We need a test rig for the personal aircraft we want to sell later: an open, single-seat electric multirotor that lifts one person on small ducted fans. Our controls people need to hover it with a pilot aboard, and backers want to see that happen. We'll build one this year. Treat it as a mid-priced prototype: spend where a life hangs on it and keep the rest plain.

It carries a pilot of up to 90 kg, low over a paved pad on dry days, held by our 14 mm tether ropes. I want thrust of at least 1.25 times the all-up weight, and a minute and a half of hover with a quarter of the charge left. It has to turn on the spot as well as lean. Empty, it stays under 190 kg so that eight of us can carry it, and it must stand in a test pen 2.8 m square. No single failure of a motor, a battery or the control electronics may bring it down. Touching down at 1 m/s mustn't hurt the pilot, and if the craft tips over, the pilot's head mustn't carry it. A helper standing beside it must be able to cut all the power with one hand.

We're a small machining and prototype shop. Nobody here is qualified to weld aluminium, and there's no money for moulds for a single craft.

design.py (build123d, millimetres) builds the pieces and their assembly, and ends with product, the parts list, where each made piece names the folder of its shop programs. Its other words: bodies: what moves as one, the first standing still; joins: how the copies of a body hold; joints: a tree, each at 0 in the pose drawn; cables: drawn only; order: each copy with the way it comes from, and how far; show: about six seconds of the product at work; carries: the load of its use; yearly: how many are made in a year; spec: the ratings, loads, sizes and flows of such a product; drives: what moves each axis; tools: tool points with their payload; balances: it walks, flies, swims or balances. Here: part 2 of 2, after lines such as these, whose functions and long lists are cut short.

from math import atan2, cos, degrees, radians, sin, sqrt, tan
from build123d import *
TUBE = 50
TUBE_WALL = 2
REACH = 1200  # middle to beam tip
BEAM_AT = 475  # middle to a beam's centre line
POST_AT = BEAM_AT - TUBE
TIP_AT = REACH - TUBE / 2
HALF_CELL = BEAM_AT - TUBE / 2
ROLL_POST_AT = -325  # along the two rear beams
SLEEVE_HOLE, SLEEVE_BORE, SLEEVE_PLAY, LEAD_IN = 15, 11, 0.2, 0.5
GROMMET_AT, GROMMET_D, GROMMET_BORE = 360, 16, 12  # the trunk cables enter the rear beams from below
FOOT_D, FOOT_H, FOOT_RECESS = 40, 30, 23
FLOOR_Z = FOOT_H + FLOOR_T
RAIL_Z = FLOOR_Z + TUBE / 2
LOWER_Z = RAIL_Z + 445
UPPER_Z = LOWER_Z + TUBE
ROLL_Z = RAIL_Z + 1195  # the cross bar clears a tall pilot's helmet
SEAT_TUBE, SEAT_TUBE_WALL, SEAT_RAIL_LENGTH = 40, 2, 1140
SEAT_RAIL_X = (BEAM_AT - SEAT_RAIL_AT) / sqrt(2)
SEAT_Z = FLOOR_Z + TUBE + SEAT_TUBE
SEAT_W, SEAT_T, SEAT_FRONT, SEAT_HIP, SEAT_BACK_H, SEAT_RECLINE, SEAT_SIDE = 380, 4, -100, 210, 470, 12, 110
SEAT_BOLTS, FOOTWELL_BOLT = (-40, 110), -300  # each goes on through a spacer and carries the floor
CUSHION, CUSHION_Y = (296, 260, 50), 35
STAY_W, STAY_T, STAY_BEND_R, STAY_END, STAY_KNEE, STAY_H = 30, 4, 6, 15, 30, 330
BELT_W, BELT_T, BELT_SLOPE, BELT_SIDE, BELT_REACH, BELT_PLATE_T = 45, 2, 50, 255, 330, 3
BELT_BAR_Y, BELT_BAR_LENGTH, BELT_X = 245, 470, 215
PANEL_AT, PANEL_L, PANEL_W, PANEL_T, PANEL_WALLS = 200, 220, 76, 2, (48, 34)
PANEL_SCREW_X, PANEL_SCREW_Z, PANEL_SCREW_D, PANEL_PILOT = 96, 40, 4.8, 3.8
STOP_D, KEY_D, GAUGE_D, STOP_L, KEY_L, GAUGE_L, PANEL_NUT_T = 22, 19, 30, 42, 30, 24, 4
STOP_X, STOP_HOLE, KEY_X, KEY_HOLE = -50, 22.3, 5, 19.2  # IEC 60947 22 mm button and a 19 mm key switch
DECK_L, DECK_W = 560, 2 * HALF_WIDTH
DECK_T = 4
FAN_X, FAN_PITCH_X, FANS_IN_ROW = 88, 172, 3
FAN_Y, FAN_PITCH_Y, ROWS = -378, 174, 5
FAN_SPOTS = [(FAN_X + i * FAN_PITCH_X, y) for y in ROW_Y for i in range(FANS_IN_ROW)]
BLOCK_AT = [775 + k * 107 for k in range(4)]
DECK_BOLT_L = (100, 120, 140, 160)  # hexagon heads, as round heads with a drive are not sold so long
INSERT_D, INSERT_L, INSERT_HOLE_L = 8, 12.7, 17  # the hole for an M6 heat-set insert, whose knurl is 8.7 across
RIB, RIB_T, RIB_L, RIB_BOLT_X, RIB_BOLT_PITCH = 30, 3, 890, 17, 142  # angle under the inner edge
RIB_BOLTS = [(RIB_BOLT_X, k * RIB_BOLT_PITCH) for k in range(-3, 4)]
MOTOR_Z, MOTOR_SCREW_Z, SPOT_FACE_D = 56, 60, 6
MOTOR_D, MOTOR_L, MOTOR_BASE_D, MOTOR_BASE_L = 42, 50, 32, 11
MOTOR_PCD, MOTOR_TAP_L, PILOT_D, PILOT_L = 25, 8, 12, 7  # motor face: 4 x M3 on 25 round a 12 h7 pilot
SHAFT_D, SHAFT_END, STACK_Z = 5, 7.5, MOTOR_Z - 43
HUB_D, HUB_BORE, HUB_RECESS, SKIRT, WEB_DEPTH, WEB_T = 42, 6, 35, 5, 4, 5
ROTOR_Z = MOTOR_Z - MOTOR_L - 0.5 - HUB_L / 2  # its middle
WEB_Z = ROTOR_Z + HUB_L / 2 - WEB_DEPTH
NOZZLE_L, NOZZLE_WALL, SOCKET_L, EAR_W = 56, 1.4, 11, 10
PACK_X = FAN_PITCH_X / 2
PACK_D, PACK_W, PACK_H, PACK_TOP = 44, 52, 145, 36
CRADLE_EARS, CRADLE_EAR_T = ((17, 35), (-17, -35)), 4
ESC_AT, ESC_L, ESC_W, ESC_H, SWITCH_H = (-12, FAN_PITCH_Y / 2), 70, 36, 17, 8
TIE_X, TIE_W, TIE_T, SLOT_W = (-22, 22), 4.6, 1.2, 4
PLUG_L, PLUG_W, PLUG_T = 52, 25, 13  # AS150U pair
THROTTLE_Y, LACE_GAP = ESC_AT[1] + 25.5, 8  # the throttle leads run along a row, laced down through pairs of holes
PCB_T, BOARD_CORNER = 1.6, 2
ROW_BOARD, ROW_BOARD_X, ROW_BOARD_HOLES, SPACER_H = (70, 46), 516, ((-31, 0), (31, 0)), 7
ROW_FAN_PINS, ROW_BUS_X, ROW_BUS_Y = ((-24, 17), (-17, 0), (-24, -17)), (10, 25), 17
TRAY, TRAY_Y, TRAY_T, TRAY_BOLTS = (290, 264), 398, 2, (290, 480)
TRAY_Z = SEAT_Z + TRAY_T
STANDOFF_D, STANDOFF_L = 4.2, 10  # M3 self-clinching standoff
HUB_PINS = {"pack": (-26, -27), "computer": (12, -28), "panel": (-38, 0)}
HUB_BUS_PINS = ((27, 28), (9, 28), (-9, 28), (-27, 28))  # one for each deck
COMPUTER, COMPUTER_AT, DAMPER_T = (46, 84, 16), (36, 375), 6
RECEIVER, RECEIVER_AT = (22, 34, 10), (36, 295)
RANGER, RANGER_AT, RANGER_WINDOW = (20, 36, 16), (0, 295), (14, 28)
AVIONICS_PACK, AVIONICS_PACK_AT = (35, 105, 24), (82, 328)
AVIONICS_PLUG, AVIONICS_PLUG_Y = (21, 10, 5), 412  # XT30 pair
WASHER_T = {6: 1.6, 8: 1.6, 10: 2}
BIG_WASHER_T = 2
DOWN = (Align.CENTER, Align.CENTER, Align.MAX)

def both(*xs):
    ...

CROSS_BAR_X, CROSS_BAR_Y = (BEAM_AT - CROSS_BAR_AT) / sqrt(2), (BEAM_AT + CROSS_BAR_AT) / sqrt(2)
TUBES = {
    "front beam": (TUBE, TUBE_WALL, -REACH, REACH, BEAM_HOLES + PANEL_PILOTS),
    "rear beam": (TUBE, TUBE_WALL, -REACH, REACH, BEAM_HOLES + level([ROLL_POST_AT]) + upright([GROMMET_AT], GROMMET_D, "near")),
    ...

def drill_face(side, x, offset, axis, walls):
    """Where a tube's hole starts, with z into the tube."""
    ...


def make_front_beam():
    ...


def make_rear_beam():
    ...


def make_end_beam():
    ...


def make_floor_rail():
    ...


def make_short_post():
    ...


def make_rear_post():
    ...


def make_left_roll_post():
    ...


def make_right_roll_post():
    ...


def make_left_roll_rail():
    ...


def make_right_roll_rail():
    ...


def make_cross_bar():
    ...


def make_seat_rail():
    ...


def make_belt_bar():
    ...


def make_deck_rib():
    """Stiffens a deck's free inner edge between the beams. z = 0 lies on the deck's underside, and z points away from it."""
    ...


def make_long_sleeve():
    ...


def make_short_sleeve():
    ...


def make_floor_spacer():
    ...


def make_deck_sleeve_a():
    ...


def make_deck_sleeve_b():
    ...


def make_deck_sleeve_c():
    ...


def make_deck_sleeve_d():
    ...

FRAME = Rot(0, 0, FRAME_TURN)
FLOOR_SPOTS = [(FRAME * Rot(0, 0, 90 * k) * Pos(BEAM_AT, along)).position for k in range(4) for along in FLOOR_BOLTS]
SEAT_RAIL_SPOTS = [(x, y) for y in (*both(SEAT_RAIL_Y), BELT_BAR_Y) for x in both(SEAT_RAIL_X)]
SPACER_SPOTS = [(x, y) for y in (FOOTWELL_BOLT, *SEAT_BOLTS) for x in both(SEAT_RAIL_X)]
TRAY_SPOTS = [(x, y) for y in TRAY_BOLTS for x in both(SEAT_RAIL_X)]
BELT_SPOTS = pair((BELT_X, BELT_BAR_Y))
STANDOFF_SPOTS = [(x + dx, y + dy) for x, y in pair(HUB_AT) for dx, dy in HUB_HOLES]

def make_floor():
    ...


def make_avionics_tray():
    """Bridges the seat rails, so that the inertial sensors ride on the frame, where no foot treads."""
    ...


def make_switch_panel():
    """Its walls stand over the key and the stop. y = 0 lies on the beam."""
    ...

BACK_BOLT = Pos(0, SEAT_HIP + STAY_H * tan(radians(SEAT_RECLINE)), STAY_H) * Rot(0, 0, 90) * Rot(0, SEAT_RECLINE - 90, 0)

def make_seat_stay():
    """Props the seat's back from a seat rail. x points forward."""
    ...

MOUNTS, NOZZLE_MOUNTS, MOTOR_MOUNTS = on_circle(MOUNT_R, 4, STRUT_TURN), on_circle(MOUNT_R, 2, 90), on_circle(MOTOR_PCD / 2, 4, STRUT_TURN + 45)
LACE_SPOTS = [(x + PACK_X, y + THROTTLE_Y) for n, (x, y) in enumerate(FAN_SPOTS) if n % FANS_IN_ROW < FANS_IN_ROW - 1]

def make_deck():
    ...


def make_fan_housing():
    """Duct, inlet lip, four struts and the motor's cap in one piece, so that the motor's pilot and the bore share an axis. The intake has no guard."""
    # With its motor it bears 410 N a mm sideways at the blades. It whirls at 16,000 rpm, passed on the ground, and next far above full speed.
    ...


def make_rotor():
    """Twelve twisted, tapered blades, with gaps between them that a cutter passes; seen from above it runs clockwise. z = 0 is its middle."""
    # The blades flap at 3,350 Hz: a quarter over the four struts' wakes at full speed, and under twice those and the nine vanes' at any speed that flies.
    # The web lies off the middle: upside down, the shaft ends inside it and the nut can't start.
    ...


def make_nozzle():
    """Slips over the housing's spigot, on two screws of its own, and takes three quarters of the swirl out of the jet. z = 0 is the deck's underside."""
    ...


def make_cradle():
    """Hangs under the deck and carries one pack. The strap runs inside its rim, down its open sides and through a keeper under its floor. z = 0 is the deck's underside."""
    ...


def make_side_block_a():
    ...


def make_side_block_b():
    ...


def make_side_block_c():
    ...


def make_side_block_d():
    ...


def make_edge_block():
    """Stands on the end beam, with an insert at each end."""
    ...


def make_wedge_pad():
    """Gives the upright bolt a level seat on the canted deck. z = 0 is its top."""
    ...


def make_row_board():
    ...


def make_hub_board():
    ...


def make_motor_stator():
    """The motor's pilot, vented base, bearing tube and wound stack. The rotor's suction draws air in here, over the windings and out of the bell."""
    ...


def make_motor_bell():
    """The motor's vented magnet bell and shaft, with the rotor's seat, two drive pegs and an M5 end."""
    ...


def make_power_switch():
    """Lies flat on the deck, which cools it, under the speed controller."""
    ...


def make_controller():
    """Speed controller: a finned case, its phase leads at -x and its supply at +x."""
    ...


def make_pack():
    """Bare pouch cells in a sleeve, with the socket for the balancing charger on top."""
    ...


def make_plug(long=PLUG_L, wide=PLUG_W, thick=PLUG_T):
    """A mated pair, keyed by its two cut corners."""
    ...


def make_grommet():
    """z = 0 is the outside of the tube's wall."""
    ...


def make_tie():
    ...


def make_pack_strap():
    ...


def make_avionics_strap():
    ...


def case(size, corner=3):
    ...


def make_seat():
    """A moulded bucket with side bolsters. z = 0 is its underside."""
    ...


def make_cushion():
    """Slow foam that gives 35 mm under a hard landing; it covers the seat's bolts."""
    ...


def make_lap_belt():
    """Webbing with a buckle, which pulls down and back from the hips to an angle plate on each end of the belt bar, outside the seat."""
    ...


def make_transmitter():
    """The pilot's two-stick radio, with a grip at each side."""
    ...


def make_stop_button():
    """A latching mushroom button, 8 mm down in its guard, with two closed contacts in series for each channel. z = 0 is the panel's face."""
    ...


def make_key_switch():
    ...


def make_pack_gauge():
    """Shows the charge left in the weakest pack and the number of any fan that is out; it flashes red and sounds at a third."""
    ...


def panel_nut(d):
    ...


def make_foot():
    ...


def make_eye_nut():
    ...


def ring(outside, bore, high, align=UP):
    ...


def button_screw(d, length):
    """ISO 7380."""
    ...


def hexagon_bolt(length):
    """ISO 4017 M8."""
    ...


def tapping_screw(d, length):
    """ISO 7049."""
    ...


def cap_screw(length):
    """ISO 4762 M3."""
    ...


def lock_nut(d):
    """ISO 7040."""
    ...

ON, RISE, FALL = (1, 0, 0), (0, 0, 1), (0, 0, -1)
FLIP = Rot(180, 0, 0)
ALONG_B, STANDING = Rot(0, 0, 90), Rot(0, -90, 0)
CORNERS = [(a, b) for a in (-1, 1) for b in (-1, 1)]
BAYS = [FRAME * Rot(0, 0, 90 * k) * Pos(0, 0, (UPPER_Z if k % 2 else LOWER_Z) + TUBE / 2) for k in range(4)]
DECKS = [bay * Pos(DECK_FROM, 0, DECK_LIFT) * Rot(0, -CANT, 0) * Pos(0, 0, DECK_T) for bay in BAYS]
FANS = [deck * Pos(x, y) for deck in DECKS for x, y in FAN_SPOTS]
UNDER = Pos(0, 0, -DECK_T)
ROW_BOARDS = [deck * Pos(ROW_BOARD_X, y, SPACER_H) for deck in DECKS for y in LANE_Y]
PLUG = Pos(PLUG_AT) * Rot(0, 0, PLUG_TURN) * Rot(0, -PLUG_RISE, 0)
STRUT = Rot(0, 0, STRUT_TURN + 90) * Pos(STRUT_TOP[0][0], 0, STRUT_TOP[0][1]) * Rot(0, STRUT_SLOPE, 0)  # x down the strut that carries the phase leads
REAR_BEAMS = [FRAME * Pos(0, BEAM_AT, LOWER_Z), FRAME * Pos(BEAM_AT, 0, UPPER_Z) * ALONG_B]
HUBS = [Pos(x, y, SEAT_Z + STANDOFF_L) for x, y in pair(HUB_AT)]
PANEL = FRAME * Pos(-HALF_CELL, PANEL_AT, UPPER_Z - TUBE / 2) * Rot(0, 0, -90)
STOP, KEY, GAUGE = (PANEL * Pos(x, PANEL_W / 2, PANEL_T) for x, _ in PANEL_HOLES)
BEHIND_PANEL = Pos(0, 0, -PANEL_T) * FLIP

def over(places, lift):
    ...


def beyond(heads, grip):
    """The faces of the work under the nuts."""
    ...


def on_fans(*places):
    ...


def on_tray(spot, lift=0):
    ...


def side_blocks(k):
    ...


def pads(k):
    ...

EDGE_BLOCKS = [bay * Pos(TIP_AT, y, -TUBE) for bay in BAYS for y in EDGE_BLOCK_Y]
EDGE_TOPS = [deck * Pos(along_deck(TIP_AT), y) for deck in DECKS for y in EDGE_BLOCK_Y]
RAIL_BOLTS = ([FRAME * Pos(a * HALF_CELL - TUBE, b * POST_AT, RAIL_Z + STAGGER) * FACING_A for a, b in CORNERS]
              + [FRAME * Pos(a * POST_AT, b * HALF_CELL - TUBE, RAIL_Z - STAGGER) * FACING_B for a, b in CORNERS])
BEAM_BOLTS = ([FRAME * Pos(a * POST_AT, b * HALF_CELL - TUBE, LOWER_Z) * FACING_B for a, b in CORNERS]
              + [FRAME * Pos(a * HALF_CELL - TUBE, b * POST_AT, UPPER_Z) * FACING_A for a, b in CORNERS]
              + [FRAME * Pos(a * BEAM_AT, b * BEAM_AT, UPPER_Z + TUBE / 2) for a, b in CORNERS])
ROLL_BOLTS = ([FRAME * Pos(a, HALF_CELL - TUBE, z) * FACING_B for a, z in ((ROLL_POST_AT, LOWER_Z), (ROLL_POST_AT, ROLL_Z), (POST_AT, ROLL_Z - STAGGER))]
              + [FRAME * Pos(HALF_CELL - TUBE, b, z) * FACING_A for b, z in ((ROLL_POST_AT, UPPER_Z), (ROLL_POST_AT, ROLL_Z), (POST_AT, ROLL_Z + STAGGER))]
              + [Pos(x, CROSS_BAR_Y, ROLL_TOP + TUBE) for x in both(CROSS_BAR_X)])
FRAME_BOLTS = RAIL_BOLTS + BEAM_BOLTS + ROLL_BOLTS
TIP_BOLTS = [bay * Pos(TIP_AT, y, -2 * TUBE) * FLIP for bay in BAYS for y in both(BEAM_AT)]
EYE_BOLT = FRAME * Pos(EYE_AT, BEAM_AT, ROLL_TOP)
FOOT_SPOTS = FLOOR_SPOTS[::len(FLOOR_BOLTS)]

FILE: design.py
FLOOR_HEADS = [Pos(p.X, p.Y, FOOT_RECESS if p in FOOT_SPOTS else FOOT_H) * FLIP for p in FLOOR_SPOTS]
SEAT_RAIL_BOLTS = [Pos(x, y, SEAT_Z) for x, y in SEAT_RAIL_SPOTS]
BELT_BOLTS = [Pos(x, y, FLOOR_Z + TUBE + BELT_PLATE_T) for x, y in BELT_SPOTS]
SEAT_HEADS = [Pos(x, y, SEAT_Z + (SEAT_T if y in SEAT_BOLTS else 0)) for x, y in SPACER_SPOTS]
TRAY_HEADS = [Pos(x, y, TRAY_Z + (STAY_T if y == TRAY_BOLTS[1] else 0)) for x, y in TRAY_SPOTS]
BACK_SPOTS = [Pos(x, 0, SEAT_Z) * BACK_BOLT for x in both(SEAT_RAIL_X)]
BACK_HEADS = over(BACK_SPOTS, SEAT_T * cos(radians(SEAT_RECLINE)))
RIB_HEADS = [deck * Pos(spot) for deck in DECKS for spot in RIB_BOLTS]
PADS = [place for k in range(len(BLOCK_AT)) for place in pads(k)]

RAIL_NUTS, BEAM_NUTS, ROLL_NUTS = (beyond(heads, 2 * TUBE) for heads in (RAIL_BOLTS, BEAM_BOLTS, ROLL_BOLTS))
TIP_NUTS = beyond(TIP_BOLTS, TUBE + TUBE_WALL)  # inside the beam's open end
SEAT_RAIL_NUTS, BELT_NUTS, SEAT_NUTS = ([Pos(x, y, FOOT_H) * FLIP for x, y in spots] for spots in (SEAT_RAIL_SPOTS, BELT_SPOTS, SPACER_SPOTS))
FLOOR_NUTS = [Pos(p.X, p.Y, FLOOR_Z + TUBE) for p in FLOOR_SPOTS]
TRAY_NUTS = [Pos(x, y, SEAT_Z - SEAT_TUBE) * FLIP for x, y in TRAY_SPOTS]
BACK_NUTS = beyond(BACK_SPOTS, STAY_T)
DECK_NUTS = beyond([place for k in range(len(BLOCK_AT)) for place in side_blocks(k)], TUBE)
M10_NUTS = RAIL_NUTS + BEAM_NUTS + ROLL_NUTS + TIP_NUTS + SEAT_RAIL_NUTS + BELT_NUTS
M8_NUTS, M8_NUTS_ON_SLEEVES = SEAT_NUTS + BACK_NUTS + DECK_NUTS, FLOOR_NUTS + TRAY_NUTS

# The copies of each tube and each repeated piece. What rides on the decks is listed deck by deck.
WHERE = {
    "Front beam": [FRAME * Pos(0, -BEAM_AT, LOWER_Z), FRAME * Pos(-BEAM_AT, 0, UPPER_Z) * Rot(0, 0, -90)],
    "Rear beam": REAR_BEAMS,
    "End beam": [bay * Pos(TIP_AT, 0, -1.5 * TUBE) * ALONG_B for bay in BAYS],
    "Floor rail": [FRAME * Pos(side * BEAM_AT, 0, RAIL_Z) * Rot(0, 0, 90 * side) for side in (-1, 1)]
                  + [FRAME * Pos(0, side * BEAM_AT, RAIL_Z) * Rot(0, 0, 90 - 90 * side) * FLIP for side in (-1, 1)],
    "Short post": [FRAME * Pos(a * POST_AT, b * POST_AT) * STANDING for a, b in CORNERS[:3]],
    "Rear post": [FRAME * Pos(POST_AT, POST_AT) * STANDING],
    "Left roll post": [FRAME * Pos(ROLL_POST_AT, POST_AT) * STANDING],
    "Right roll post": [FRAME * Pos(POST_AT, ROLL_POST_AT) * STANDING],
    "Left roll rail": [FRAME * Pos(0, BEAM_AT, ROLL_Z)],
    "Right roll rail": [FRAME * Pos(BEAM_AT, 0, ROLL_Z) * ALONG_B],
    "Cross bar": [Pos(0, CROSS_BAR_Y, ROLL_Z + TUBE)],
    "Belt bar": [Pos(0, BELT_BAR_Y, RAIL_Z)],
    "Seat rail": [Pos(x, 0, SEAT_Z - SEAT_TUBE / 2) * ALONG_B for x in both(SEAT_RAIL_X)],
    "Floor spacer": [Pos(x, y, FLOOR_Z) for x, y in SPACER_SPOTS],
    "Seat stay": [place * Rot(0, 0, -90) for place in on_tray((SEAT_RAIL_X, TRAY_BOLTS[1]))],
    "Foot": [Pos(spot) for spot in FOOT_SPOTS],
    "Grommet": [beam * Pos(GROMMET_AT, 0, -TUBE / 2) for beam in REAR_BEAMS],
    "Frame bolt": over(FRAME_BOLTS, WASHER_T[10]),
    "Tip bolt": over(TIP_BOLTS, WASHER_T[10]),
    "Seat rail bolt": over(SEAT_RAIL_BOLTS, WASHER_T[10]),
    "Belt bolt": BELT_BOLTS,
    "Washer M10": FRAME_BOLTS + TIP_BOLTS + SEAT_RAIL_BOLTS + M10_NUTS,
    "Nut M10": over(M10_NUTS, WASHER_T[10]),
    "Floor bolt": over(FLOOR_HEADS, WASHER_T[8]),
    "Seat bolt": over(SEAT_HEADS, BIG_WASHER_T),
    "Back bolt": over(BACK_HEADS, BIG_WASHER_T),
    "Tray bolt": TRAY_HEADS,
    **{f"Deck bolt {size}": over(pads(k), BIG_WASHER_T) for k, size in enumerate("ABCD")},
    **{f"Deck sleeve {size}": over(side_blocks(k), TUBE_WALL - TUBE) for k, size in enumerate("ABCD")},
    **{f"Side block {size}": side_blocks(k) for k, size in enumerate("ABCD")},
    "Large washer M8": SEAT_HEADS + BACK_HEADS + PADS + M8_NUTS_ON_SLEEVES,
    "Washer M8": FLOOR_HEADS + M8_NUTS,
    "Nut M8": over(M8_NUTS, WASHER_T[8]) + over(M8_NUTS_ON_SLEEVES, BIG_WASHER_T),
    "Wedge pad": PADS,
    "Edge block": EDGE_BLOCKS,
    "Insert": [place * FLIP for place in EDGE_BLOCKS] + over(EDGE_TOPS, -DECK_T),
    "Washer M6": beyond(EDGE_BLOCKS, TUBE_WALL),
    "Edge bolt": over(beyond(EDGE_BLOCKS, TUBE_WALL), WASHER_T[6]),
    "Edge screw": EDGE_TOPS,
    "Deck": DECKS,
    "Deck rib": [deck * UNDER * ALONG_B * FLIP for deck in DECKS],
    "Rib screw": RIB_HEADS,
    "Rib nut": beyond(RIB_HEADS, DECK_T + RIB_T),
    "Fan housing": FANS,
    "Motor stator": FANS,
    "Motor bell": FANS,
    "Motor screw": on_fans(*[Pos(x, y, MOTOR_SCREW_Z) for x, y in MOTOR_MOUNTS]),
    "Rotor": over(FANS, ROTOR_Z),
    "Rotor nut": on_fans(Pos(0, 0, WEB_Z - WEB_T) * FLIP),
    "Fan screw": on_fans(*[UNDER * Pos(x, y) * FLIP for x, y in MOUNTS]),
    "Nozzle": on_fans(UNDER),
    "Nozzle screw": on_fans(*[UNDER * Pos(x, y, -SOCKET_L) * FLIP for x, y in NOZZLE_MOUNTS]),
    "Cradle": on_fans(UNDER * Pos(PACK_X, 0)),
    "Cradle screw": on_fans(*[UNDER * Pos(PACK_X + x, y, -CRADLE_EAR_T) * FLIP for x, y in CRADLE_EARS]),
    "Battery": on_fans(Pos(PACK_X, 0, PACK_TOP)),
    "Battery strap": on_fans(Pos(PACK_X, 0, PACK_TOP)),
    "Power switch": on_fans(Pos(ESC_AT)),
    "Speed controller": on_fans(Pos(*ESC_AT, SWITCH_H)),
    "Cable tie": on_fans(*[Pos(ESC_AT) * Pos(x, 0, SWITCH_H + ESC_H) for x in TIE_X]),
    "Power plug": on_fans(PLUG),
    "Row board": ROW_BOARDS,
    "Spacer": [board * Pos(x, y, -SPACER_H) for board in ROW_BOARDS for x, y in ROW_BOARD_HOLES],
    "Board screw": [board * Pos(x, y, PCB_T) for board in ROW_BOARDS for x, y in ROW_BOARD_HOLES],
    "Hub board": HUBS,
    "Standoff": [Pos(x, y, SEAT_Z) for x, y in STANDOFF_SPOTS],
    "Hub screw": [Pos(x, y, SEAT_Z + STANDOFF_L + PCB_T) for x, y in STANDOFF_SPOTS],
    "Damping pad": on_tray(COMPUTER_AT),
    "Flight controller": on_tray(COMPUTER_AT, DAMPER_T),
    "Receiver": on_tray(RECEIVER_AT),
    "Avionics battery": on_tray(AVIONICS_PACK_AT),
    "Avionics strap": [place * ALONG_B for place in on_tray(AVIONICS_PACK_AT, AVIONICS_PACK[2])],
    "Avionics plug": [place * ALONG_B for place in on_tray((AVIONICS_PACK_AT[0], AVIONICS_PLUG_Y), AVIONICS_PLUG[2] / 2)],
    "Panel screw": [PANEL * Pos(x, PANEL_T, PANEL_SCREW_Z) * Rot(-90, 0, 0) for x in both(PANEL_SCREW_X)],
}

# The crush sleeves of each copy of a tube: their kind and their places.
BONDED = {f"{name.capitalize()}-{n + 1}": ("Long sleeve" if side == TUBE else "Short sleeve",
                                           [place * drill_face(side, x, offset, axis, walls).location for x, offset, axis, d, walls in holes if d == SLEEVE_HOLE])
          for name, (side, _, _, _, holes) in TUBES.items() for n, place in enumerate(WHERE[name.capitalize()])}
WHERE.update({kind: [place for of_kind, places in BONDED.values() if of_kind == kind for place in places] for kind in ("Long sleeve", "Short sleeve")})


def placed(name, piece):
    return [place * piece for place in WHERE[name]]


if __name__ == "__main__":
    assembly = Compound(children=[
        *placed("Front beam", make_front_beam()),  # Front beam
        *placed("Rear beam", make_rear_beam()),  # Rear beam
        *placed("End beam", make_end_beam()),  # End beam
        *placed("Floor rail", make_floor_rail()),  # Floor rail
        *placed("Short post", make_short_post()),  # Short post
        *placed("Rear post", make_rear_post()),  # Rear post
        *placed("Left roll post", make_left_roll_post()),  # Left roll post
        *placed("Right roll post", make_right_roll_post()),  # Right roll post
        *placed("Left roll rail", make_left_roll_rail()),  # Left roll rail
        *placed("Right roll rail", make_right_roll_rail()),  # Right roll rail
        *placed("Cross bar", make_cross_bar()),  # Cross bar
        *placed("Belt bar", make_belt_bar()),  # Belt bar
        *placed("Seat rail", make_seat_rail()),  # Seat rail
        *placed("Long sleeve", make_long_sleeve()),  # Long sleeve
        *placed("Short sleeve", make_short_sleeve()),  # Short sleeve
        Pos(0, 0, FOOT_H) * make_floor(),  # Floor-1
        *placed("Floor spacer", make_floor_spacer()),  # Floor spacer
        *placed("Foot", make_foot()),  # Foot
        *placed("Grommet", make_grommet()),  # Grommet
        *placed("Frame bolt", button_screw(10, 120)),  # Frame bolt
        *placed("Tip bolt", button_screw(10, 70)),  # Tip bolt
        *placed("Seat rail bolt", button_screw(10, 110)),  # Seat rail bolt
        *placed("Belt bolt", button_screw(10, 70)),  # Belt bolt
        EYE_BOLT * button_screw(10, 60),  # Eye bolt-1
        EYE_BOLT * Pos(0, 0, -TUBE) * FLIP * make_eye_nut(),  # Eye nut-1
        *placed("Washer M10", ring(20, 10.5, WASHER_T[10])),  # Washer M10
        *placed("Nut M10", lock_nut(10)),  # Nut M10
        *placed("Floor bolt", button_screw(8, 75)),  # Floor bolt
        *placed("Seat bolt", hexagon_bolt(110)),  # Seat bolt
        *placed("Back bolt", button_screw(8, 25)),  # Back bolt
        *placed("Tray bolt", button_screw(8, 60)),  # Tray bolt
        *placed("Deck bolt A", hexagon_bolt(DECK_BOLT_L[0])),  # Deck bolt A
        *placed("Deck bolt B", hexagon_bolt(DECK_BOLT_L[1])),  # Deck bolt B
        *placed("Deck bolt C", hexagon_bolt(DECK_BOLT_L[2])),  # Deck bolt C
        *placed("Deck bolt D", hexagon_bolt(DECK_BOLT_L[3])),  # Deck bolt D
        *placed("Deck sleeve A", make_deck_sleeve_a()),  # Deck sleeve A
        *placed("Deck sleeve B", make_deck_sleeve_b()),  # Deck sleeve B
        *placed("Deck sleeve C", make_deck_sleeve_c()),  # Deck sleeve C
        *placed("Deck sleeve D", make_deck_sleeve_d()),  # Deck sleeve D
        *placed("Large washer M8", ring(24, 8.4, BIG_WASHER_T)),  # Large washer M8
        *placed("Washer M8", ring(16, 8.4, WASHER_T[8])),  # Washer M8
        *placed("Nut M8", lock_nut(8)),  # Nut M8
        *placed("Side block A", make_side_block_a()),  # Side block A
        *placed("Side block B", make_side_block_b()),  # Side block B
        *placed("Side block C", make_side_block_c()),  # Side block C
        *placed("Side block D", make_side_block_d()),  # Side block D
        *placed("Wedge pad", make_wedge_pad()),  # Wedge pad
        *placed("Edge block", make_edge_block()),  # Edge block
        *placed("Insert", ring(INSERT_D, 6, INSERT_L, DOWN)),  # Insert
        *placed("Edge bolt", button_screw(6, 16)),  # Edge bolt
        *placed("Washer M6", ring(12, 6.4, WASHER_T[6])),  # Washer M6
        *placed("Edge screw", button_screw(6, 16)),  # Edge screw
        *placed("Deck", make_deck()),  # Deck
        *placed("Deck rib", make_deck_rib()),  # Deck rib
        *placed("Rib screw", button_screw(6, 16)),  # Rib screw
        *placed("Rib nut", lock_nut(6)),  # Rib nut
        *placed("Fan housing", make_fan_housing()),  # Fan housing
        *placed("Motor stator", make_motor_stator()),  # Motor stator
        *placed("Motor bell", make_motor_bell()),  # Motor bell
        *placed("Motor screw", cap_screw(10)),  # Motor screw
        *placed("Rotor", make_rotor()),  # Rotor
        *placed("Rotor nut", lock_nut(5)),  # Rotor nut
        *placed("Fan screw", cap_screw(10)),  # Fan screw
        *placed("Nozzle", make_nozzle()),  # Nozzle
        *placed("Nozzle screw", cap_screw(20)),  # Nozzle screw
        *placed("Cradle", make_cradle()),  # Cradle
        *placed("Cradle screw", cap_screw(8)),  # Cradle screw
        *placed("Battery", make_pack()),  # Battery
        *placed("Battery strap", make_pack_strap()),  # Battery strap
        *placed("Power switch", make_power_switch()),  # Power switch
        *placed("Speed controller", make_controller()),  # Speed controller
        *placed("Cable tie", make_tie()),  # Cable tie
        *placed("Power plug", make_plug()),  # Power plug
        *placed("Row board", make_row_board()),  # Row board
        *placed("Spacer", ring(6, 3.2, SPACER_H)),  # Spacer
        *placed("Board screw", cap_screw(12)),  # Board screw
        Pos(0, 0, SEAT_Z) * make_avionics_tray(),  # Avionics tray-1
        *placed("Hub board", make_hub_board()),  # Hub board
        *placed("Standoff", ring(STANDOFF_D, 3, STANDOFF_L)),  # Standoff
        *placed("Hub screw", cap_screw(8)),  # Hub screw
        *placed("Damping pad", case((*COMPUTER[:2], DAMPER_T))),  # Damping pad
        *placed("Flight controller", case(COMPUTER, 6)),  # Flight controller
        *placed("Receiver", case(RECEIVER)),  # Receiver
        Pos(*RANGER_AT, TRAY_Z) * case(RANGER),  # Rangefinder-1
        *placed("Avionics battery", case(AVIONICS_PACK)),  # Avionics battery
        *placed("Avionics strap", make_avionics_strap()),  # Avionics strap
        *placed("Avionics plug", make_plug(*AVIONICS_PLUG)),  # Avionics plug
        PANEL * make_switch_panel(),  # Switch panel-1
        *placed("Panel screw", tapping_screw(PANEL_SCREW_D, 13)),  # Panel screw
        STOP * make_stop_button(),  # Stop button-1
        KEY * make_key_switch(),  # Key switch-1
        GAUGE * make_pack_gauge(),  # Pack gauge-1
        STOP * BEHIND_PANEL * panel_nut(STOP_D),  # Stop nut-1
        KEY * BEHIND_PANEL * panel_nut(KEY_D),  # Key nut-1
        GAUGE * BEHIND_PANEL * panel_nut(GAUGE_D),  # Gauge nut-1
        Pos(0, 0, SEAT_Z) * make_seat(),  # Seat-1
        *placed("Seat stay", make_seat_stay()),  # Seat stay
        Pos(0, 0, SEAT_Z + SEAT_T) * make_cushion(),  # Cushion-1
        Pos(0, BELT_BAR_Y, FLOOR_Z + TUBE) * make_lap_belt(),  # Lap belt-1
        Pos(0, 0, SEAT_Z + SEAT_T + CUSHION[2]) * make_transmitter(),  # Transmitter-1
    ])


# ================================================================ cables and ropes
RED, BLACK, PALE, ROPE = "#d8302c rubber", "#17171a rubber", "#d9cfd6 plastic", "#e9e6d6 plastic"
ROPE_D, POWER_D, PHASE_D, TRUNK_D, SIGNAL_D, CORD_D = 14, 5.5, 5, 4, 1.6, 1.5
SOCKET_Z = PCB_T + 8  # a plug's mouth over its board
POST_LACES, BEAM_LACES = (230, 310, 390), (-270, -70, 130, 300)  # up the rear post, and along the lower rear beam


def rounded(vector, digits=2):
    return [round(v, digits) for v in vector]


def seen(place, points):
    """Points given in the axes of place, in the product's."""
    return [(place * Pos(point)).position for point in points]


def heading(place, way):
    return ((place * Pos(way)).position - place.position).normalized()


def cable(d, finish, points, start=None, end=None):
    """A smooth run through points, which leaves along start and arrives along end."""
    legs = [b - a for a, b in zip(points, points[1:])]
    ways = [way.normalized() for way in (start or legs[0], *[a * a.length + b * b.length for a, b in zip(legs, legs[1:])], end or legs[-1])]
    return {"d": d, "finish": finish, "through": [["frame", rounded(point), rounded(way, 3)] for point, way in zip(points, ways)]}


def lead(d, finish, place, points, start, end):
    return cable(d, finish, seen(place, points), heading(place, start), heading(place, end))


def fan_leads(fan, rank):
    """The leads of one fan, the rank-th of its row from the inside."""
    x, y = ESC_AT
    motor_end, supply_end, low, high = x - ESC_L / 2, x + ESC_L / 2, SWITCH_H / 2, SWITCH_H + ESC_H / 2
    along_plug, back = heading(PLUG, ON), (-1, 0, 0)
    laced = 24  # down the strut, a turn of cord keeps the phase leads out of the intake
    leads = [cable(CORD_D, BLACK, seen(fan * STRUT, [(laced + a / 240, 6.6 * cos(radians(a)), 1.4 + 9.4 * sin(radians(a))) for a in range(-90, 271, 45)]))]
    for k in (-1, 0, 1):  # three phases: from the motor's base down that strut
        on_strut = seen(STRUT, [(along, -2.6 * k, 2.6 if k else 6.9) for along in (laced, laced + 20)])
        leads.append(lead(PHASE_D, RED, fan, [(-17, 5 * k, MOTOR_Z - 6), (-29 + 4 * k, 8 + 4 * k, MOTOR_Z - 1), *on_strut, (-58 + 4 * k, 54 + 3 * k, 23), (motor_end - 20 + 5 * k, y - 13 - 4 * k, high),
                                              (motor_end, y - 7 * k, high)], (-1, 0.1, 0.4), ON))
    for side, finish in ((1, RED), (-1, BLACK), (0, PALE)):  # pack to plug, plug to switch; between the poles runs the thermistor's pair
        near, far = seen(PLUG, [(end * PLUG_L / 2, 6.5 * side, 0) for end in (-1, 1)])
        d = POWER_D if side else SIGNAL_D
        leads.append(lead(d, finish, fan, [(supply_end, y - 10 + 4 * side, low), (supply_end + 19, y - 4 + 4 * side, 9), (supply_end + 30, y + 10 + 5 * side, 28), near], ON, along_plug))
        leads.append(lead(d, finish, fan, [far, (PACK_X + 14, 10 + 7 * side, PACK_TOP + 19), (PACK_X + 17, -8 + 6 * side, PACK_TOP)], along_plug, FALL))
        if side:  # switch to controller
            leads.append(lead(d, finish, fan, [(supply_end, y + 10 + 3 * side, low), (supply_end + 17, y + 3 * side, 13 - 2 * side), (supply_end, y - 11 + 3 * side, high + 2)], ON, back))
    pin_x, pin_y = ROW_BOARD_X + ROW_FAN_PINS[rank][0] - FAN_X - rank * FAN_PITCH_X, y + ROW_FAN_PINS[rank][1]
    for k, z in enumerate((low, high - 5)):  # the switch's and the controller's signal leads share one plug
        run = THROTTLE_Y + SIGNAL_D * (1.5 - 2 * rank - k)
        lane = [(supply_end + 22, y + 23 + k, 3), (PACK_X - 8, run, 1), (pin_x - 90, run, 1), (pin_x - 62, run, 3), (pin_x - 32, run - 3, 14)] if rank < FANS_IN_ROW - 1 else [(supply_end + 14, y - 20, z + 4)]
        leads.append(lead(SIGNAL_D, PALE, fan, [(supply_end, y + (15.5 if len(lane) > 1 else -15.5), z), *lane, (pin_x - 9, pin_y + 4 * k - 2, 27), (pin_x, pin_y + 4 * k - 2, SPACER_H + SOCKET_Z)], ON, FALL))
    return leads


def bus_loop(board, channel, sag):
    """One channel from a row board to the next, hanging over the deck's edge."""
    x, y, edge, top = ROW_BUS_X[channel], ROW_BUS_Y, DECK_L - ROW_BOARD_X + 12 - 4 * channel, SOCKET_Z
    half = [(x, y, top), (x + 13, y + 4, top + 18 - 5 * channel), (edge, y + 18, -6), (edge + 2, y + 45, -0.7 * sag)]
    return lead(3, PALE, board, [*half, (edge + 2, FAN_PITCH_Y / 2, -sag), *[(a, FAN_PITCH_Y - b, c) for a, b, c in reversed(half)]], RISE, FALL)


def lacing(place, half):
    """A turn of cord about x, through the points (y, z) and their mirror images."""
    return cable(CORD_D, BLACK, seen(place, [(0, y, z) for y, z in half] + [(0, -y, z) for y, z in reversed(half[:-1])]))


def deck_lacing(place):
    return lacing(place, [(0, -DECK_T - 1), (LACE_GAP / 2 - 1, -DECK_T - 0.9), (LACE_GAP / 2, -DECK_T / 2), (LACE_GAP / 2 - 0.2, 1.5), (2.4, 2.6), (0, 2.6)])


def beam_lacing(x):
    side = TUBE / 2
    return lacing(REAR_BEAMS[0] * Pos(x, 0, -side) * FLIP, [(0, -TUBE - 1), (side - 0.5, -TUBE - 1), (side + 1, 0.5 - TUBE), (side + 1, -0.5), (side - 0.5, 1.2), (8, TRUNK_D + 1), (0, TRUNK_D + 1)])


def post_lacing(z):
    """Round the rear post, and the cables on its two forward faces."""
    side, out = TUBE / 2, TUBE / 2 + TRUNK_D + 1
    half = [(side + 0.7, side + 0.7), (side + 1, side - 0.5), (side + 1, 0.5 - side), (side - 0.5, -side - 1.2), (17, -out), (-17, -out), (0.5 - side, -side - 1.2), (-side - 0.9, -side - 0.9)]
    return cable(CORD_D, BLACK, seen(FRAME * Pos(POST_AT, POST_AT, z), half + [(b, a) for a, b in reversed(half[:-1])]))


def up_post(beam, lane):
    """Up the face of the rear post that looks along that rear beam, lane cables off its middle toward the beam."""
    face, across = POST_AT - TUBE / 2 - TRUNK_D / 2 - 0.2, POST_AT + (TRUNK_D + 0.3) * lane
    way = [(face - 22, POST_LACES[0] - 45), *[(face, z) for z in (POST_LACES[0] - 10, *POST_LACES, POST_LACES[-1] + 10)]]
    return seen(FRAME, [(across, out, z) if beam else (out, across, z) for out, z in way])


def from_hub(channel, socket, lean, shift=0):
    x, y = socket
    return seen(HUBS[channel], [(x + shift, y, SOCKET_Z), (x + shift, y + lean, SOCKET_Z + 16)])


def trunk(k, channel):
    """From a hub up the rear post, through a grommet into a rear beam, along a corner inside it, and from its tip to the nearest row board of deck k."""
    beam, way, side = k % 2, 1 if k < 2 else -1, 2 * channel - 1
    corner, spread = TUBE / 2 - TUBE_WALL - TRUNK_D / 2 - 0.2, TRUNK_D / 2 + 0.1
    x, y = GROMMET_AT + way * spread, side * spread
    inside = [(x + 8, y + (2 * beam - 1) * 14, -62), (x, y, -34), (x, y, -18), (x + way * 14, side * 8, -4), (x + way * 40, side * corner, 5 - corner), (x + way * 60, side * corner, -corner),
              (way * (REACH - 30), side * corner, -corner), (way * (REACH - 8), side * corner, -corner), (way * (REACH + 6), side * 16, 0), (way * (REACH + 6), side * 8, 50)]
    end = 1 if k in (0, 3) else -1  # the side of the deck on which its rear beam lies
    board, pin_x, pin_y = ROW_BOARDS[k * ROWS + (ROWS - 1 if end > 0 else 0)], ROW_BUS_X[channel], end * ROW_BUS_Y
    arriving = [(DECK_L - ROW_BOARD_X + 10 - 4 * channel, pin_y + end * 22, 0), (pin_x + 14, pin_y + end * 4, SOCKET_Z + 20 - 5 * channel), (pin_x, pin_y, SOCKET_Z)]
    return cable(TRUNK_D, BLACK, from_hub(channel, HUB_BUS_PINS[k], 4) + up_post(beam, way + channel + 0.5) + seen(REAR_BEAMS[beam], inside) + seen(board, arriving), Vector(RISE), heading(board, FALL))

def to_panel(lane, control, depth, shift):
    """Up the rear post, under the lower rear beam, round the side post and up into a control from below."""
    under, b = LOWER_Z - TUBE / 2 - TRUNK_D / 2, BEAM_AT + TRUNK_D * (lane - 1.5)
    corner = [(GROMMET_AT - 15, b - 30, under - 40), (BEAM_LACES[-1], b, under), (BEAM_LACES[0], b, under), (-POST_AT, b, under - 22), (-HALF_CELL - 14, HALF_CELL, under - 24 - TRUNK_D * lane),
              (-HALF_CELL - 10, HALF_CELL - TUBE - 20, under - 14 - TRUNK_D * lane)]
    return up_post(0, lane - 4.5) + seen(FRAME, corner) + seen(control, [(-25, shift, -depth - 24), (0, shift, -depth)])


def avionics_leads(channel):
    side, low, rise = 2 * channel - 1, TRAY_Z + DAMPER_T + 8, Vector(RISE)
    pack_x, computer_x, rear, front = side * AVIONICS_PACK_AT[0], side * COMPUTER_AT[0], *[COMPUTER_AT[1] + end * COMPUTER[1] / 2 for end in (1, -1)]
    forward, leads = Vector(0, -1, 0), []
    for shift, finish in ((-2, RED), (2, BLACK)):
        far, near = (Vector(pack_x + shift, AVIONICS_PLUG_Y + end * AVIONICS_PLUG[0] / 2, TRAY_Z + AVIONICS_PLUG[2] / 2) for end in (-1, 1))
        leads.append(cable(2, finish, [*from_hub(channel, HUB_PINS["pack"], -8, shift), near + Vector(0, 12, 6), near], rise, forward))
        leads.append(cable(2, finish, [far, Vector(pack_x + shift, AVIONICS_PACK_AT[1] + AVIONICS_PACK[1] / 2, TRAY_Z + 8)], forward, forward))
    for shift, finish in ((-8, RED), (-5, BLACK), (3, PALE)):  # 5 V, ground, and the bus and armed signals
        leads.append(cable(2, finish, [*from_hub(channel, HUB_PINS["computer"], -8, shift), Vector(computer_x + shift, rear, low)], rise, forward))
    leads.append(cable(2, PALE, [Vector(computer_x, front, low), Vector(side * RECEIVER_AT[0], RECEIVER_AT[1] + RECEIVER[1] / 2, TRAY_Z + RECEIVER[2] / 2)], forward, forward))
    leads.append(cable(2, PALE, [Vector(computer_x - side * 16, front, low), Vector(side * 5, RANGER_AT[1] + RANGER[1] / 2, TRAY_Z + RANGER[2] / 2)], forward, forward))
    leads.append(cable(TRUNK_D, BLACK, from_hub(channel, HUB_PINS["panel"], 6) + to_panel(channel, KEY, KEY_L, 4 * side), rise, rise))
    leads.append(lead(3, BLACK, KEY, [(-4, 3 * side, -KEY_L), ((STOP_X - KEY_X) / 2, 3 * side, -STOP_L - 16), (STOP_X - KEY_X, 3 * side, -STOP_L)], FALL, RISE))
    to_gauge = [Vector(computer_x + side * 14, rear, low), Vector(computer_x + side * 10, rear + 30, low + 30)] + to_panel(2 + channel, GAUGE, GAUGE_L, 4 * side)
    return [*leads, cable(TRUNK_D, BLACK, to_gauge, -forward, rise)]


def cross_link():
    """Between the two flight controllers, which watch each other."""
    x = COMPUTER_AT[0] - COMPUTER[0] / 2
    return lead(2, PALE, Pos(0, COMPUTER_AT[1], TRAY_Z + DAMPER_T + 8), [(-x, 0, 0), (0, 4, 0), (x, 0, 0)], ON, ON)


def tether(turn, z, slew, tail):
    """A rope tied round a post with a hitch, and led away over the ground."""
    # Only its first metre is drawn; it runs on for several more
    post = Rot(0, 0, turn) * Pos(POST_AT * sqrt(2), 0, z) * Rot(0, 0, slew)
    loop = [(52 * cos(radians(a)), 52 * sin(radians(a)), a / 30 - 6) for a in range(45, 360, 45)]
    hitch = [(84 + 5 * k, 15 * cos(radians(-90 * k)), 15 * sin(radians(-90 * k))) for k in range(9)][::-1]
    return cable(ROPE_D, ROPE, seen(post, [*hitch, *loop, (80, 0, 0), (135, 0, -4)]) + [Vector(point) for point in tail])


def lanyard():
    """From the eye on the roll rail down to the seat."""
    # Its lower end is clipped to the pilot's harness, which isn't drawn
    eye = EYE_BOLT * Pos(0, 0, -TUBE - 26)
    loop = seen(eye, [(0, 6, -40), (0, 15, -18), (0, 11, -3), (0, 0, 0), (0, -11, -3), (0, -16, -20), (0, -12, -70)])
    return cable(8, BLACK, loop + seen(Pos(0, SEAT_HIP, SEAT_Z + SEAT_BACK_H), [(-30, 140, 110), (-8, 78, 10), (0, 64, -80)]))


# ================================================================ order of assembly
def copies(name, near=None):
    """The names of a piece's copies: all, or those that lie on the given faces or on a washer there."""
    spots = near and [place.position for place in near]
    return [f"{name}-{n + 1}" for n, place in enumerate(WHERE[name]) if not near or any((place.position - spot).length < 3 for spot in spots)]


def on_deck(name, k):
    count = len(WHERE[name]) // len(DECKS)
    return copies(name)[k * count:(k + 1) * count]


def put(names, travel, way=RISE):
    """Steps that bring copies in from way, in each copy's own axes: one step for each direction."""
    steps = {}
    for copy in names:
        name, _, number = copy.rpartition("-")
        steps.setdefault(tuple(v + 0.0 for v in rounded(heading(WHERE[name][int(number) - 1], way), 6)), []).append(copy)
    return [{"put": group, "from": list(direction), "travel": travel} for direction, group in steps.items()]


def lower(names, travel=80, way=RISE):
    return {"put": names, "from": list(way), "travel": travel}


def bolt_up(bolt, size, heads, nuts, travel):
    """Its washer, if it has one, and the bolt from one side; then a washer and the lock nut from the other."""
    def washers(faces):
        return [copy for name in (f"Washer {size}", f"Large washer {size}") if name in WHERE for copy in copies(name, faces)]

    return [*put(washers(heads), 20), *put(copies(bolt, heads), travel), *put(washers(nuts), 22), *put(copies(f"Nut {size}", nuts), 22)]


def sleeved(group, tubes, travel=80, way=RISE):
    """Tubes get their crush sleeves on the bench, and then come to the frame."""
    sleeves = [copy for name in tubes for copy in copies(*BONDED[name])]
    return [{"group": group, "steps": [{"put": tubes}, *put(sleeves, 60, FALL)]}, lower([f"@{group}"], travel, way)]


def tip_joint(head, nut):
    """The washer and the nut slide into the beam's open end, and the bolt comes up to them."""
    return [*put(copies("Washer M10", [nut]), 50, ON), *put(copies("Nut M10", [nut]), 50, ON), *put(copies("Washer M10", [head]), 20), *put(copies("Tip bolt", [head]), 80)]


def array(k):
    """One deck, fitted out on the bench with fans that were built and run beforehand, and lowered over its sleeves."""
    def on(name, travel, way=RISE):
        return put(on_deck(name, k), travel, way)

    motors = on("Motor stator", 80, FALL)[0]
    motors["put"] += on_deck("Motor bell", k)
    # Each fan is run in its housing and trimmed to grade G6.3, through the open duct; the spots ground inside the rotor's skirt aren't drawn
    fans = [{"put": on_deck("Fan housing", k)}, motors, *on("Motor screw", 25), *on("Rotor", 30, FALL), *on("Rotor nut", 30)]
    return [{"group": f"fans {k + 1}", "steps": fans}, {"group": f"array {k + 1}", "steps": [
        {"put": [f"Deck-{k + 1}"]}, *on("Deck rib", 40), *on("Rib screw", 25), *on("Rib nut", 40),
        lower([f"@fans {k + 1}"], 30, rounded(heading(DECKS[k], RISE), 6)), *on("Fan screw", 25), *on("Nozzle", 30, FALL), *on("Nozzle screw", 100),
        *on("Cradle", 120, FALL), *on("Cradle screw", 120), *on("Power switch", 80), *on("Speed controller", 80), {"put": on_deck("Cable tie", k), "in_place": "tied"}]},
            lower([f"@array {k + 1}"], 220)]


# Tightening torques, dry, by torque wrench, with a paint mark on each nut. The aluminium sleeves and the prints set them, not the bolts' grade:
#   every M10 20 N m; every M8 10 N m; M6 into the inserts 4 N m; M3 1 N m on metal, and 0.3 N m on prints and nylon spacers.
ORDER = [
    # floor, on trestles
    {"put": ["Floor-1"]}, *sleeved("rails a", copies("Floor rail")[:2]), *sleeved("rails b", copies("Floor rail")[2:]),
    *put(copies("Foot"), 30, FALL), *bolt_up("Floor bolt", "M8", FLOOR_HEADS, FLOOR_NUTS, 90),
    *sleeved("posts", [*copies("Short post"), "Rear post-1"]), *bolt_up("Frame bolt", "M10", RAIL_BOLTS, RAIL_NUTS, 130),
    *sleeved("belt bar", ["Belt bar-1"]), lower(copies("Floor spacer")),
    # the avionics go in on the seat rails
    {"group": "avionics", "steps": [
        {"put": ["Avionics tray-1"]}, *put(copies("Standoff"), 20, FALL), lower(copies("Hub board")), *put(copies("Hub screw"), 60),
        lower([*copies("Damping pad"), *copies("Receiver"), "Rangefinder-1", *copies("Avionics battery"), *copies("Avionics plug")]), lower(copies("Flight controller")),
        {"put": copies("Avionics strap"), "in_place": "tied"}]},
    {"group": "seat frame", "steps": [
        {"put": copies("Seat rail")}, *put(copies("Short sleeve"), 60, FALL), lower(["@avionics"]), *bolt_up("Tray bolt", "M8", TRAY_HEADS[:2], TRAY_NUTS[:2], 70),
        lower(copies("Seat stay")), *bolt_up("Tray bolt", "M8", TRAY_HEADS[2:], TRAY_NUTS[2:], 70)]},
    lower(["@seat frame"]), *bolt_up("Seat rail bolt", "M10", SEAT_RAIL_BOLTS, SEAT_RAIL_NUTS, 120),
    # seat and belt
    lower(["Seat-1"], 400), *bolt_up("Seat bolt", "M8", SEAT_HEADS, SEAT_NUTS, 120), *bolt_up("Back bolt", "M8", BACK_HEADS, BACK_NUTS, 35),
    lower(["Cushion-1"], 200), lower(["Lap belt-1"], 550), *bolt_up("Belt bolt", "M10", BELT_BOLTS, BELT_NUTS, 80),
    # beams and roll bar
    *sleeved("lower beams", ["Front beam-1", "Rear beam-1"], 840), *sleeved("upper beams", ["Front beam-2", "Rear beam-2"], 790), *put(copies("Grommet"), 20, FALL),
    *[step for head, nut in zip(BEAM_BOLTS, BEAM_NUTS) for step in bolt_up("Frame bolt", "M10", [head], [nut], 130)],
    *sleeved("end beams", copies("End beam"), 60, FALL), *[step for head, nut in zip(TIP_BOLTS, TIP_NUTS) for step in tip_joint(head, nut)],
    *sleeved("roll posts", ["Left roll post-1", "Right roll post-1"], 120), *sleeved("left rail", ["Left roll rail-1"]), *sleeved("right rail", ["Right roll rail-1"]),
    *sleeved("cross bar", ["Cross bar-1"]), *bolt_up("Frame bolt", "M10", ROLL_BOLTS, ROLL_NUTS, 130),
    lower(["Eye bolt-1"]), lower(["Eye nut-1"], 30, FALL),
    # switches
    lower(["Switch panel-1"]), *put(copies("Panel screw"), 25), lower(["Stop button-1", "Key switch-1", "Pack gauge-1"]), lower(["Stop nut-1", "Key nut-1", "Gauge nut-1"], 60, FALL),
    # the four arrays on their blocks
    {"group": "edge blocks", "steps": [{"put": copies("Edge block")}, *put(copies("Insert"), 20)]}, lower(["@edge blocks"], 160), *put(copies("Washer M6"), 60), *put(copies("Edge bolt"), 80),
    *[step for size in "ABCD" for name in (f"Deck sleeve {size}", f"Side block {size}") for step in put(copies(name), 100)],
    *[step for k in range(len(DECKS)) for step in array(k)],
    *put(copies("Wedge pad"), 100), *[step for k, size in enumerate("ABCD") for step in bolt_up(f"Deck bolt {size}", "M8", pads(k), beyond(side_blocks(k), TUBE), 180)],
    *put(copies("Edge screw"), 80), *put(copies("Spacer"), 80), *put(copies("Row board"), 80), *put(copies("Board screw"), 80),
    # the charged packs go in last
    *put(copies("Battery"), 190), {"put": copies("Battery strap"), "in_place": "tied"}, *put(copies("Power plug"), 50),
    {"put": ["Transmitter-1"], "path": [[0, 0, 20], [0, -110, 0], [0, 0, 1300]]},
]

# ================================================================ product
BLACK_COAT, BRIGHT, PRINT_BLACK = "#1b1b20 paint", "aluminium", "#30333b plastic"
MOTOR = "brushless outrunner motor 42 x 50 for 90 mm ducted fans, 1050 rpm/V, 44.4 V 4500 W"
FAN_NAMES = [f"fan {n + 1}" for n in range(len(FANS))]
CHANNELS = (0, 1)


def made(name, material, finish):
    return {name: {"folder": name.lower().replace(" ", "_"), "material": material, "finish": finish}}


def bought(name, what, finish="zinc steel", **more):
    return {name: {"bought": what, "finish": finish, **more}}


def thread(male, d, pitch, start, end, x=0, y=0):
    return {"male": male, "d": d, "pitch": pitch, "from": [x, y, start], "to": [x, y, end]}


def spin(*turns):
    """Each deck's fans run on to so many turns."""
    return {name: 360 * turns[n * len(DECKS) // len(FANS)] for n, name in enumerate(FAN_NAMES)}


PIECES = [
    *[made(name.capitalize(), "aluminium 6061-T6", BLACK_COAT) for name in TUBES],
    *[made(name, "aluminium 6061-T6", BRIGHT) for name in ("Long sleeve", "Short sleeve", "Floor spacer", *[f"Deck sleeve {size}" for size in "ABCD"])],
    made("Floor", "aluminium 6061-T6", "#4a4c58 paint"), made("Deck", "aluminium 6061-T6", "#45454c paint"), made("Deck rib", "aluminium 6061-T6", BLACK_COAT),
    *[made(name, "aluminium 5052-H32", BLACK_COAT) for name in ("Switch panel", "Avionics tray", "Seat stay")],
    made("Fan housing", "aluminium 6061-T6", "#958b8e paint"), made("Rotor", "aluminium 7075-T6", BRIGHT),
    made("Nozzle", "PA12", "#1d1d20 plastic"), made("Cradle", "PA12", PRINT_BLACK), made("Edge block", "ASA", PRINT_BLACK), made("Wedge pad", "ASA", PRINT_BLACK),
    *[made(f"Side block {size}", "ASA", PRINT_BLACK) for size in "ABCD"], made("Row board", "FR4", "#1c4a38 plastic"), made("Hub board", "FR4", "#1c4a38 plastic"),
    bought("Motor stator", MOTOR, "#5b5557 paint", grams=165, threads=[thread(False, 3, 0.5, MOTOR_Z, MOTOR_Z - MOTOR_TAP_L, *rounded(spot)) for spot in MOTOR_MOUNTS]),
    bought("Motor bell", MOTOR, "#2b2729 paint", grams=105, threads=[thread(True, SHAFT_D, 0.8, WEB_Z - WEB_T + 1, WEB_Z - WEB_T - SHAFT_END)]),
    bought("Speed controller", "brushless speed controller 44.4 V 120 A with opto input, telemetry, current limit and heat sink", "#1c1d22 plastic", grams=95),
    bought("Power switch", "solid-state battery protection switch 60 V 150 A with 125 A fuse, precharge and opto enable", "#26272c plastic", grams=30),
    bought("Battery", "lithium polymer pack 12S 44.4 V 2600 mAh 60C with balance socket and thermistor", "#74222a plastic", grams=780),
    bought("Power plug", "AS150U plug and socket with signal pins, 75 A continuous, 150 A peak", "#f2b033 plastic", grams=28),
    bought("Avionics plug", "XT30 plug and socket", "#f2b033 plastic", grams=2),
    bought("Grommet", "rubber grommet 16 x 12 for a 2 mm wall", "black rubber", material="rubber", grams=1),
    bought("Battery strap", "hook-and-loop strap 20 x 500", "#141416 plastic", material="fabric", grams=7),
    bought("Avionics strap", "hook-and-loop strap 20 x 200", "#141416 plastic", material="fabric", grams=3),
    bought("Cable tie", "cable tie 4.6 x 200", "white plastic", material="PA6", grams=1, flexible=True),
    bought("Flight controller", "flight controller 5 V 2.5 W with three inertial sensors and barometer", "#2a2c31 plastic", grams=60),
    bought("Damping pad", "self-adhesive damping foam 46 x 84 x 6", "#55575c plastic", material="foam", grams=4),
    bought("Receiver", "radio receiver 2.4 GHz 5 V 0.5 W", "#1c1d22 plastic", grams=12),
    bought("Rangefinder", "laser rangefinder 12 m, 5 V 0.6 W", "#1c1d22 plastic", grams=11),
    bought("Avionics battery", "lithium polymer pack 3S 11.1 V 2200 mAh with protection board and thermistor", "#2c3f78 plastic", grams=185),
    bought("Stop button", "emergency stop button 22 mm with guard, four closed contacts, 24 V 3 A", "#c0281e plastic", grams=70, threads=[thread(True, STOP_D, 1.5, 0, -14)]),
    bought("Stop nut", "panel nut M22 x 1.5", "#1c1d22 plastic", grams=3, threads=[thread(False, STOP_D, 1.5, 0, PANEL_NUT_T)]),
    bought("Key switch", "key switch 19 mm, two poles, 24 V 3 A", "chrome", grams=35, threads=[thread(True, KEY_D, 1, 0, -14)]),
    bought("Key nut", "panel nut M19 x 1", grams=5, threads=[thread(False, KEY_D, 1, 0, PANEL_NUT_T)]),
    bought("Pack gauge", "round panel display 30 mm with sounder and two serial inputs, 5 V 1 W", "#1c1d22 plastic", grams=35, threads=[thread(True, GAUGE_D, 1.5, 0, -14)]),
    bought("Gauge nut", "panel nut M30 x 1.5", "#1c1d22 plastic", grams=4, threads=[thread(False, GAUGE_D, 1.5, 0, PANEL_NUT_T)]),
    bought("Transmitter", "hand-held radio transmitter 2.4 GHz with its own cells", "#2d3138 plastic", grams=380),
    bought("Seat", "moulded kart seat 380 with steel bushes at its bolts", "#1a1a1d plastic", material="HDPE", grams=1700),
    bought("Cushion", "energy-absorbing foam cushion 296 x 260 x 50", "#222226 plastic", material="foam", grams=360),
    bought("Lap belt", "two-point lap belt 45 mm with buckle and end plates", "#101012 plastic", grams=420),
    bought("Foot", "rubber foot 40 x 30 with steel bush, for M8", "black rubber", material="rubber", grams=42),
    bought("Eye nut", "DIN 582 M10 eye nut", grams=90, threads=[thread(False, 10, 1.5, 0, 10)]),
    bought("Large washer M8", "ISO 7093 large washer 8.4 x 24", material="mild steel S235", grams=6),
    bought("Spacer", "nylon spacer 6 x 3.2 x 7", "#1c1d22 plastic", material="PA6", grams=0.2),
    bought("Insert", "knurled heat-set insert M6 x 12.7 for an 8.0 hole", "brass", grams=3, threads=[thread(False, 6, 1, 0, -INSERT_L)]),
    bought("Standoff", f"STANDOFF M3x{STANDOFF_L}"), bought("Panel screw", f"TAPPING {PANEL_SCREW_D}x13"),
    *[bought(f"Deck bolt {size}", f"ISO4017 M8x{length}") for size, length in zip("ABCD", DECK_BOLT_L)],
    # Every machine screw without a lock nut goes in with thread-locking fluid, which isn't drawn
    *[bought(name, what) for name, what in {
        "Frame bolt": "ISO7380 M10x120", "Tip bolt": "ISO7380 M10x70", "Eye bolt": "ISO7380 M10x60", "Seat rail bolt": "ISO7380 M10x110", "Belt bolt": "ISO7380 M10x70",
        "Washer M10": "ISO7089 M10", "Nut M10": "ISO7040 M10",
        "Floor bolt": "ISO7380 M8x75", "Seat bolt": "ISO4017 M8x110", "Back bolt": "ISO7380 M8x25", "Tray bolt": "ISO7380 M8x60", "Washer M8": "ISO7089 M8", "Nut M8": "ISO7040 M8",
        "Edge bolt": "ISO7380 M6x16", "Edge screw": "ISO7380 M6x16", "Rib screw": "ISO7380 M6x16", "Washer M6": "ISO7089 M6", "Rib nut": "ISO7040 M6", "Rotor nut": "ISO7040 M5",
        "Motor screw": "ISO4762 M3x10", "Fan screw": "ISO4762 M3x10", "Nozzle screw": "ISO4762 M3x20", "Cradle screw": "ISO4762 M3x8", "Board screw": "ISO4762 M3x12",
        "Hub screw": "ISO4762 M3x8"}.items()],
]

product = {
    "name": "Crewed multirotor demonstrator with 60 ducted fans",
    "yearly": 1,
    "balances": True,
    "pieces": {name: entry for piece in PIECES for name, entry in piece.items()},
    "bodies": {"frame": [], **{name: [f"{piece}-{n + 1}" for piece in ("Motor bell", "Rotor", "Rotor nut")] for n, name in enumerate(FAN_NAMES)}},
    "joins": [*[[insert, f"Edge block-{n % len(EDGE_BLOCKS) + 1}", "press"] for n, insert in enumerate(copies("Insert"))],  # knurled, and melted in with a hot iron
              *[[standoff, "Avionics tray-1", "press"] for standoff in copies("Standoff")],
              *[[copy, name, "glue"] for name, sleeves in BONDED.items() for copy in copies(*sleeves)],
              *[[grommet, beam, "snap"] for grommet, beam in zip(copies("Grommet"), copies("Rear beam"))],
              *[[strap, f"{held}-{n + 1}", "tie"] for n, strap in enumerate(copies("Battery strap")) for held in ("Battery", "Cradle")],
              *[[tie, held, "tie"] for n, tie in enumerate(copies("Cable tie"))
                for held in (f"Speed controller-{n // len(TIE_X) + 1}", f"Power switch-{n // len(TIE_X) + 1}", f"Deck-{n // len(TIE_X) // len(FAN_SPOTS) + 1}")],
              *[[strap, held, "tie"] for n, strap in enumerate(copies("Avionics strap")) for held in (f"Avionics battery-{n + 1}", "Avionics tray-1")],
              *[[stuck, "Avionics tray-1", "glue"] for stuck in (*copies("Damping pad"), *copies("Receiver"), "Rangefinder-1")],
              *[[computer, pad, "glue"] for computer, pad in zip(copies("Flight controller"), copies("Damping pad"))],
              ["Cushion-1", "Seat-1", "rests"],
              ["Transmitter-1", "Cushion-1", "rests"]],  # in flight it is in the hands of the pilot, who isn't drawn
    "joints": [{"name": name, "type": "hinge", "on": "frame", "moves": name, "at": rounded((fan * Pos(0, 0, MOTOR_Z - MOTOR_BASE_L)).position, 4), "axis": rounded(heading(fan, FALL), 6)}
               for name, fan in zip(FAN_NAMES, FANS)],
    # Direct drive, 0.0091 N m per A. At 39,200 rpm a fan takes 0.93 N m and 105 A, at which its pack sags to 42.5 V (4460 W), for 60 N:
    # in all 1.41 times the weight with cables and a 90 kg pilot. In hover it takes 0.66 N m at 32,900 rpm for 42 N, and the packs last two minutes.
    # The rows stand off each canted deck's middle, which yaws the craft by 13 N m; the swirl left by clockwise rotors takes back 10, and throttle trim the rest.
    "drives": [{"joint": name, "by": [f"Motor stator-{n + 1}", f"Motor bell-{n + 1}"], "rated": 0.7, "peak": 0.93, "speed": 40000 * 6, "brake": False} for n, name in enumerate(FAN_NAMES)],
    "tools": [{"on": "Seat-1", "at": [0, SEAT_BOLTS[1], SEAT_Z + SEAT_T], "payload_kg": 90}],
    "carries": [{"on": ["Seat-1"], "newtons": 900}],
    # Rails
    #   44.4 V, 60 A in hover and 105 A for seconds, sixty times over: pack, 6 mm2 red and black leads, AS150U plug (75 A, 150 A peak),
    #     power switch with its 125 A fuse, speed controller (120 A).
    #   11.1 V, 1.8 A at most, twice over; either channel flies the craft alone: avionics pack, XT30 plug, 5 A fuse on its hub board, its pole of the key, two contacts of the stop in series.
    #   5 V, 0.9 A, from a converter on each hub board: red and black cores to its flight controller, which feeds its receiver, the rangefinder and the gauge.
    #   Armed 11.1 V, in each channel, from behind the stop: a self-resetting fuse and an RS-485 driver for each deck, a black trunk, then pale loops from
    #     row board to row board. Each row board takes both channels through fuses and diodes of its own, and makes its own 5 V; the last one's free sockets take the buses' 120 ohm plugs.
    #   5 V, 0.16 A at most, from a 0.5 A regulator on each row board. Every bus driver's enable is pulled low, so a processor in reset leaves both buses free.
    # Motors: each by its own sensorless controller, through three red phase leads of 6 mm2. No brake, no encoder.
    # Throttle: flight controller, hub board, bus, row board, a pale lead to each of its three controllers. No supply runs in these leads but through a resistor.
    # Packs: each controller reports volts, current and speed, and each pack's thermistor is read through the plug's signal pins. The row boards send these
    #   back on both buses. The gauge shows the weakest pack; the craft won't arm with one that is low, warns at a third and lands itself at a quarter.
    # Stop and key: with both channels open the enable leads go dead, and all sixty power switches part the packs from their controllers, without software.
    #   That takes all lift away, so it is for the ground and the low tethered hover.
    # Each trunk, loop, panel and sensor lead is one cable of several cores; its latching, keyed plug isn't drawn
    "cables": [*[wire for n, fan in enumerate(FANS) for wire in fan_leads(fan, n % FANS_IN_ROW)],
               *[bus_loop(board, channel, 45 + 20 * (n % 2) + 25 * (1 - channel)) for n, board in enumerate(ROW_BOARDS) if n % ROWS < ROWS - 1 for channel in CHANNELS],
               *[trunk(k, channel) for k in range(len(DECKS)) for channel in CHANNELS], *[wire for channel in CHANNELS for wire in avionics_leads(channel)], cross_link(),
               *[deck_lacing(deck * Pos(spot)) for deck in DECKS for spot in LACE_SPOTS], *map(post_lacing, POST_LACES), *map(beam_lacing, BEAM_LACES),
               tether(-90, 340, -50, [(-215, -790, 235), (-305, -890, 125), (-345, -1070, 45), (-280, -1410, ROPE_D / 2)]),
               tether(180, 100, 45, [(-765, -190, 82), (-815, -340, 50), (-860, -495, 22), (-965, -700, ROPE_D / 2), (-1110, -830, ROPE_D / 2)]),
               tether(0, 300, 60, [(900, 470, 230), (1070, 590, 160), (1240, 620, 90), (1450, 570, ROPE_D / 2)]), lanyard()],
    "order": ORDER,
    "show": [{"move": spin(1, 1, 1, 1), "seconds": 1.5}, {"move": spin(4, 4, 4, 4), "seconds": 1.5, "steady": True},
             {"move": spin(6, 8, 8, 6), "seconds": 1.5, "steady": True}, {"move": spin(10, 12, 10, 8), "seconds": 1.5, "steady": True}],
    "spec": {"grams": 149000, "volts": 44.4},
}
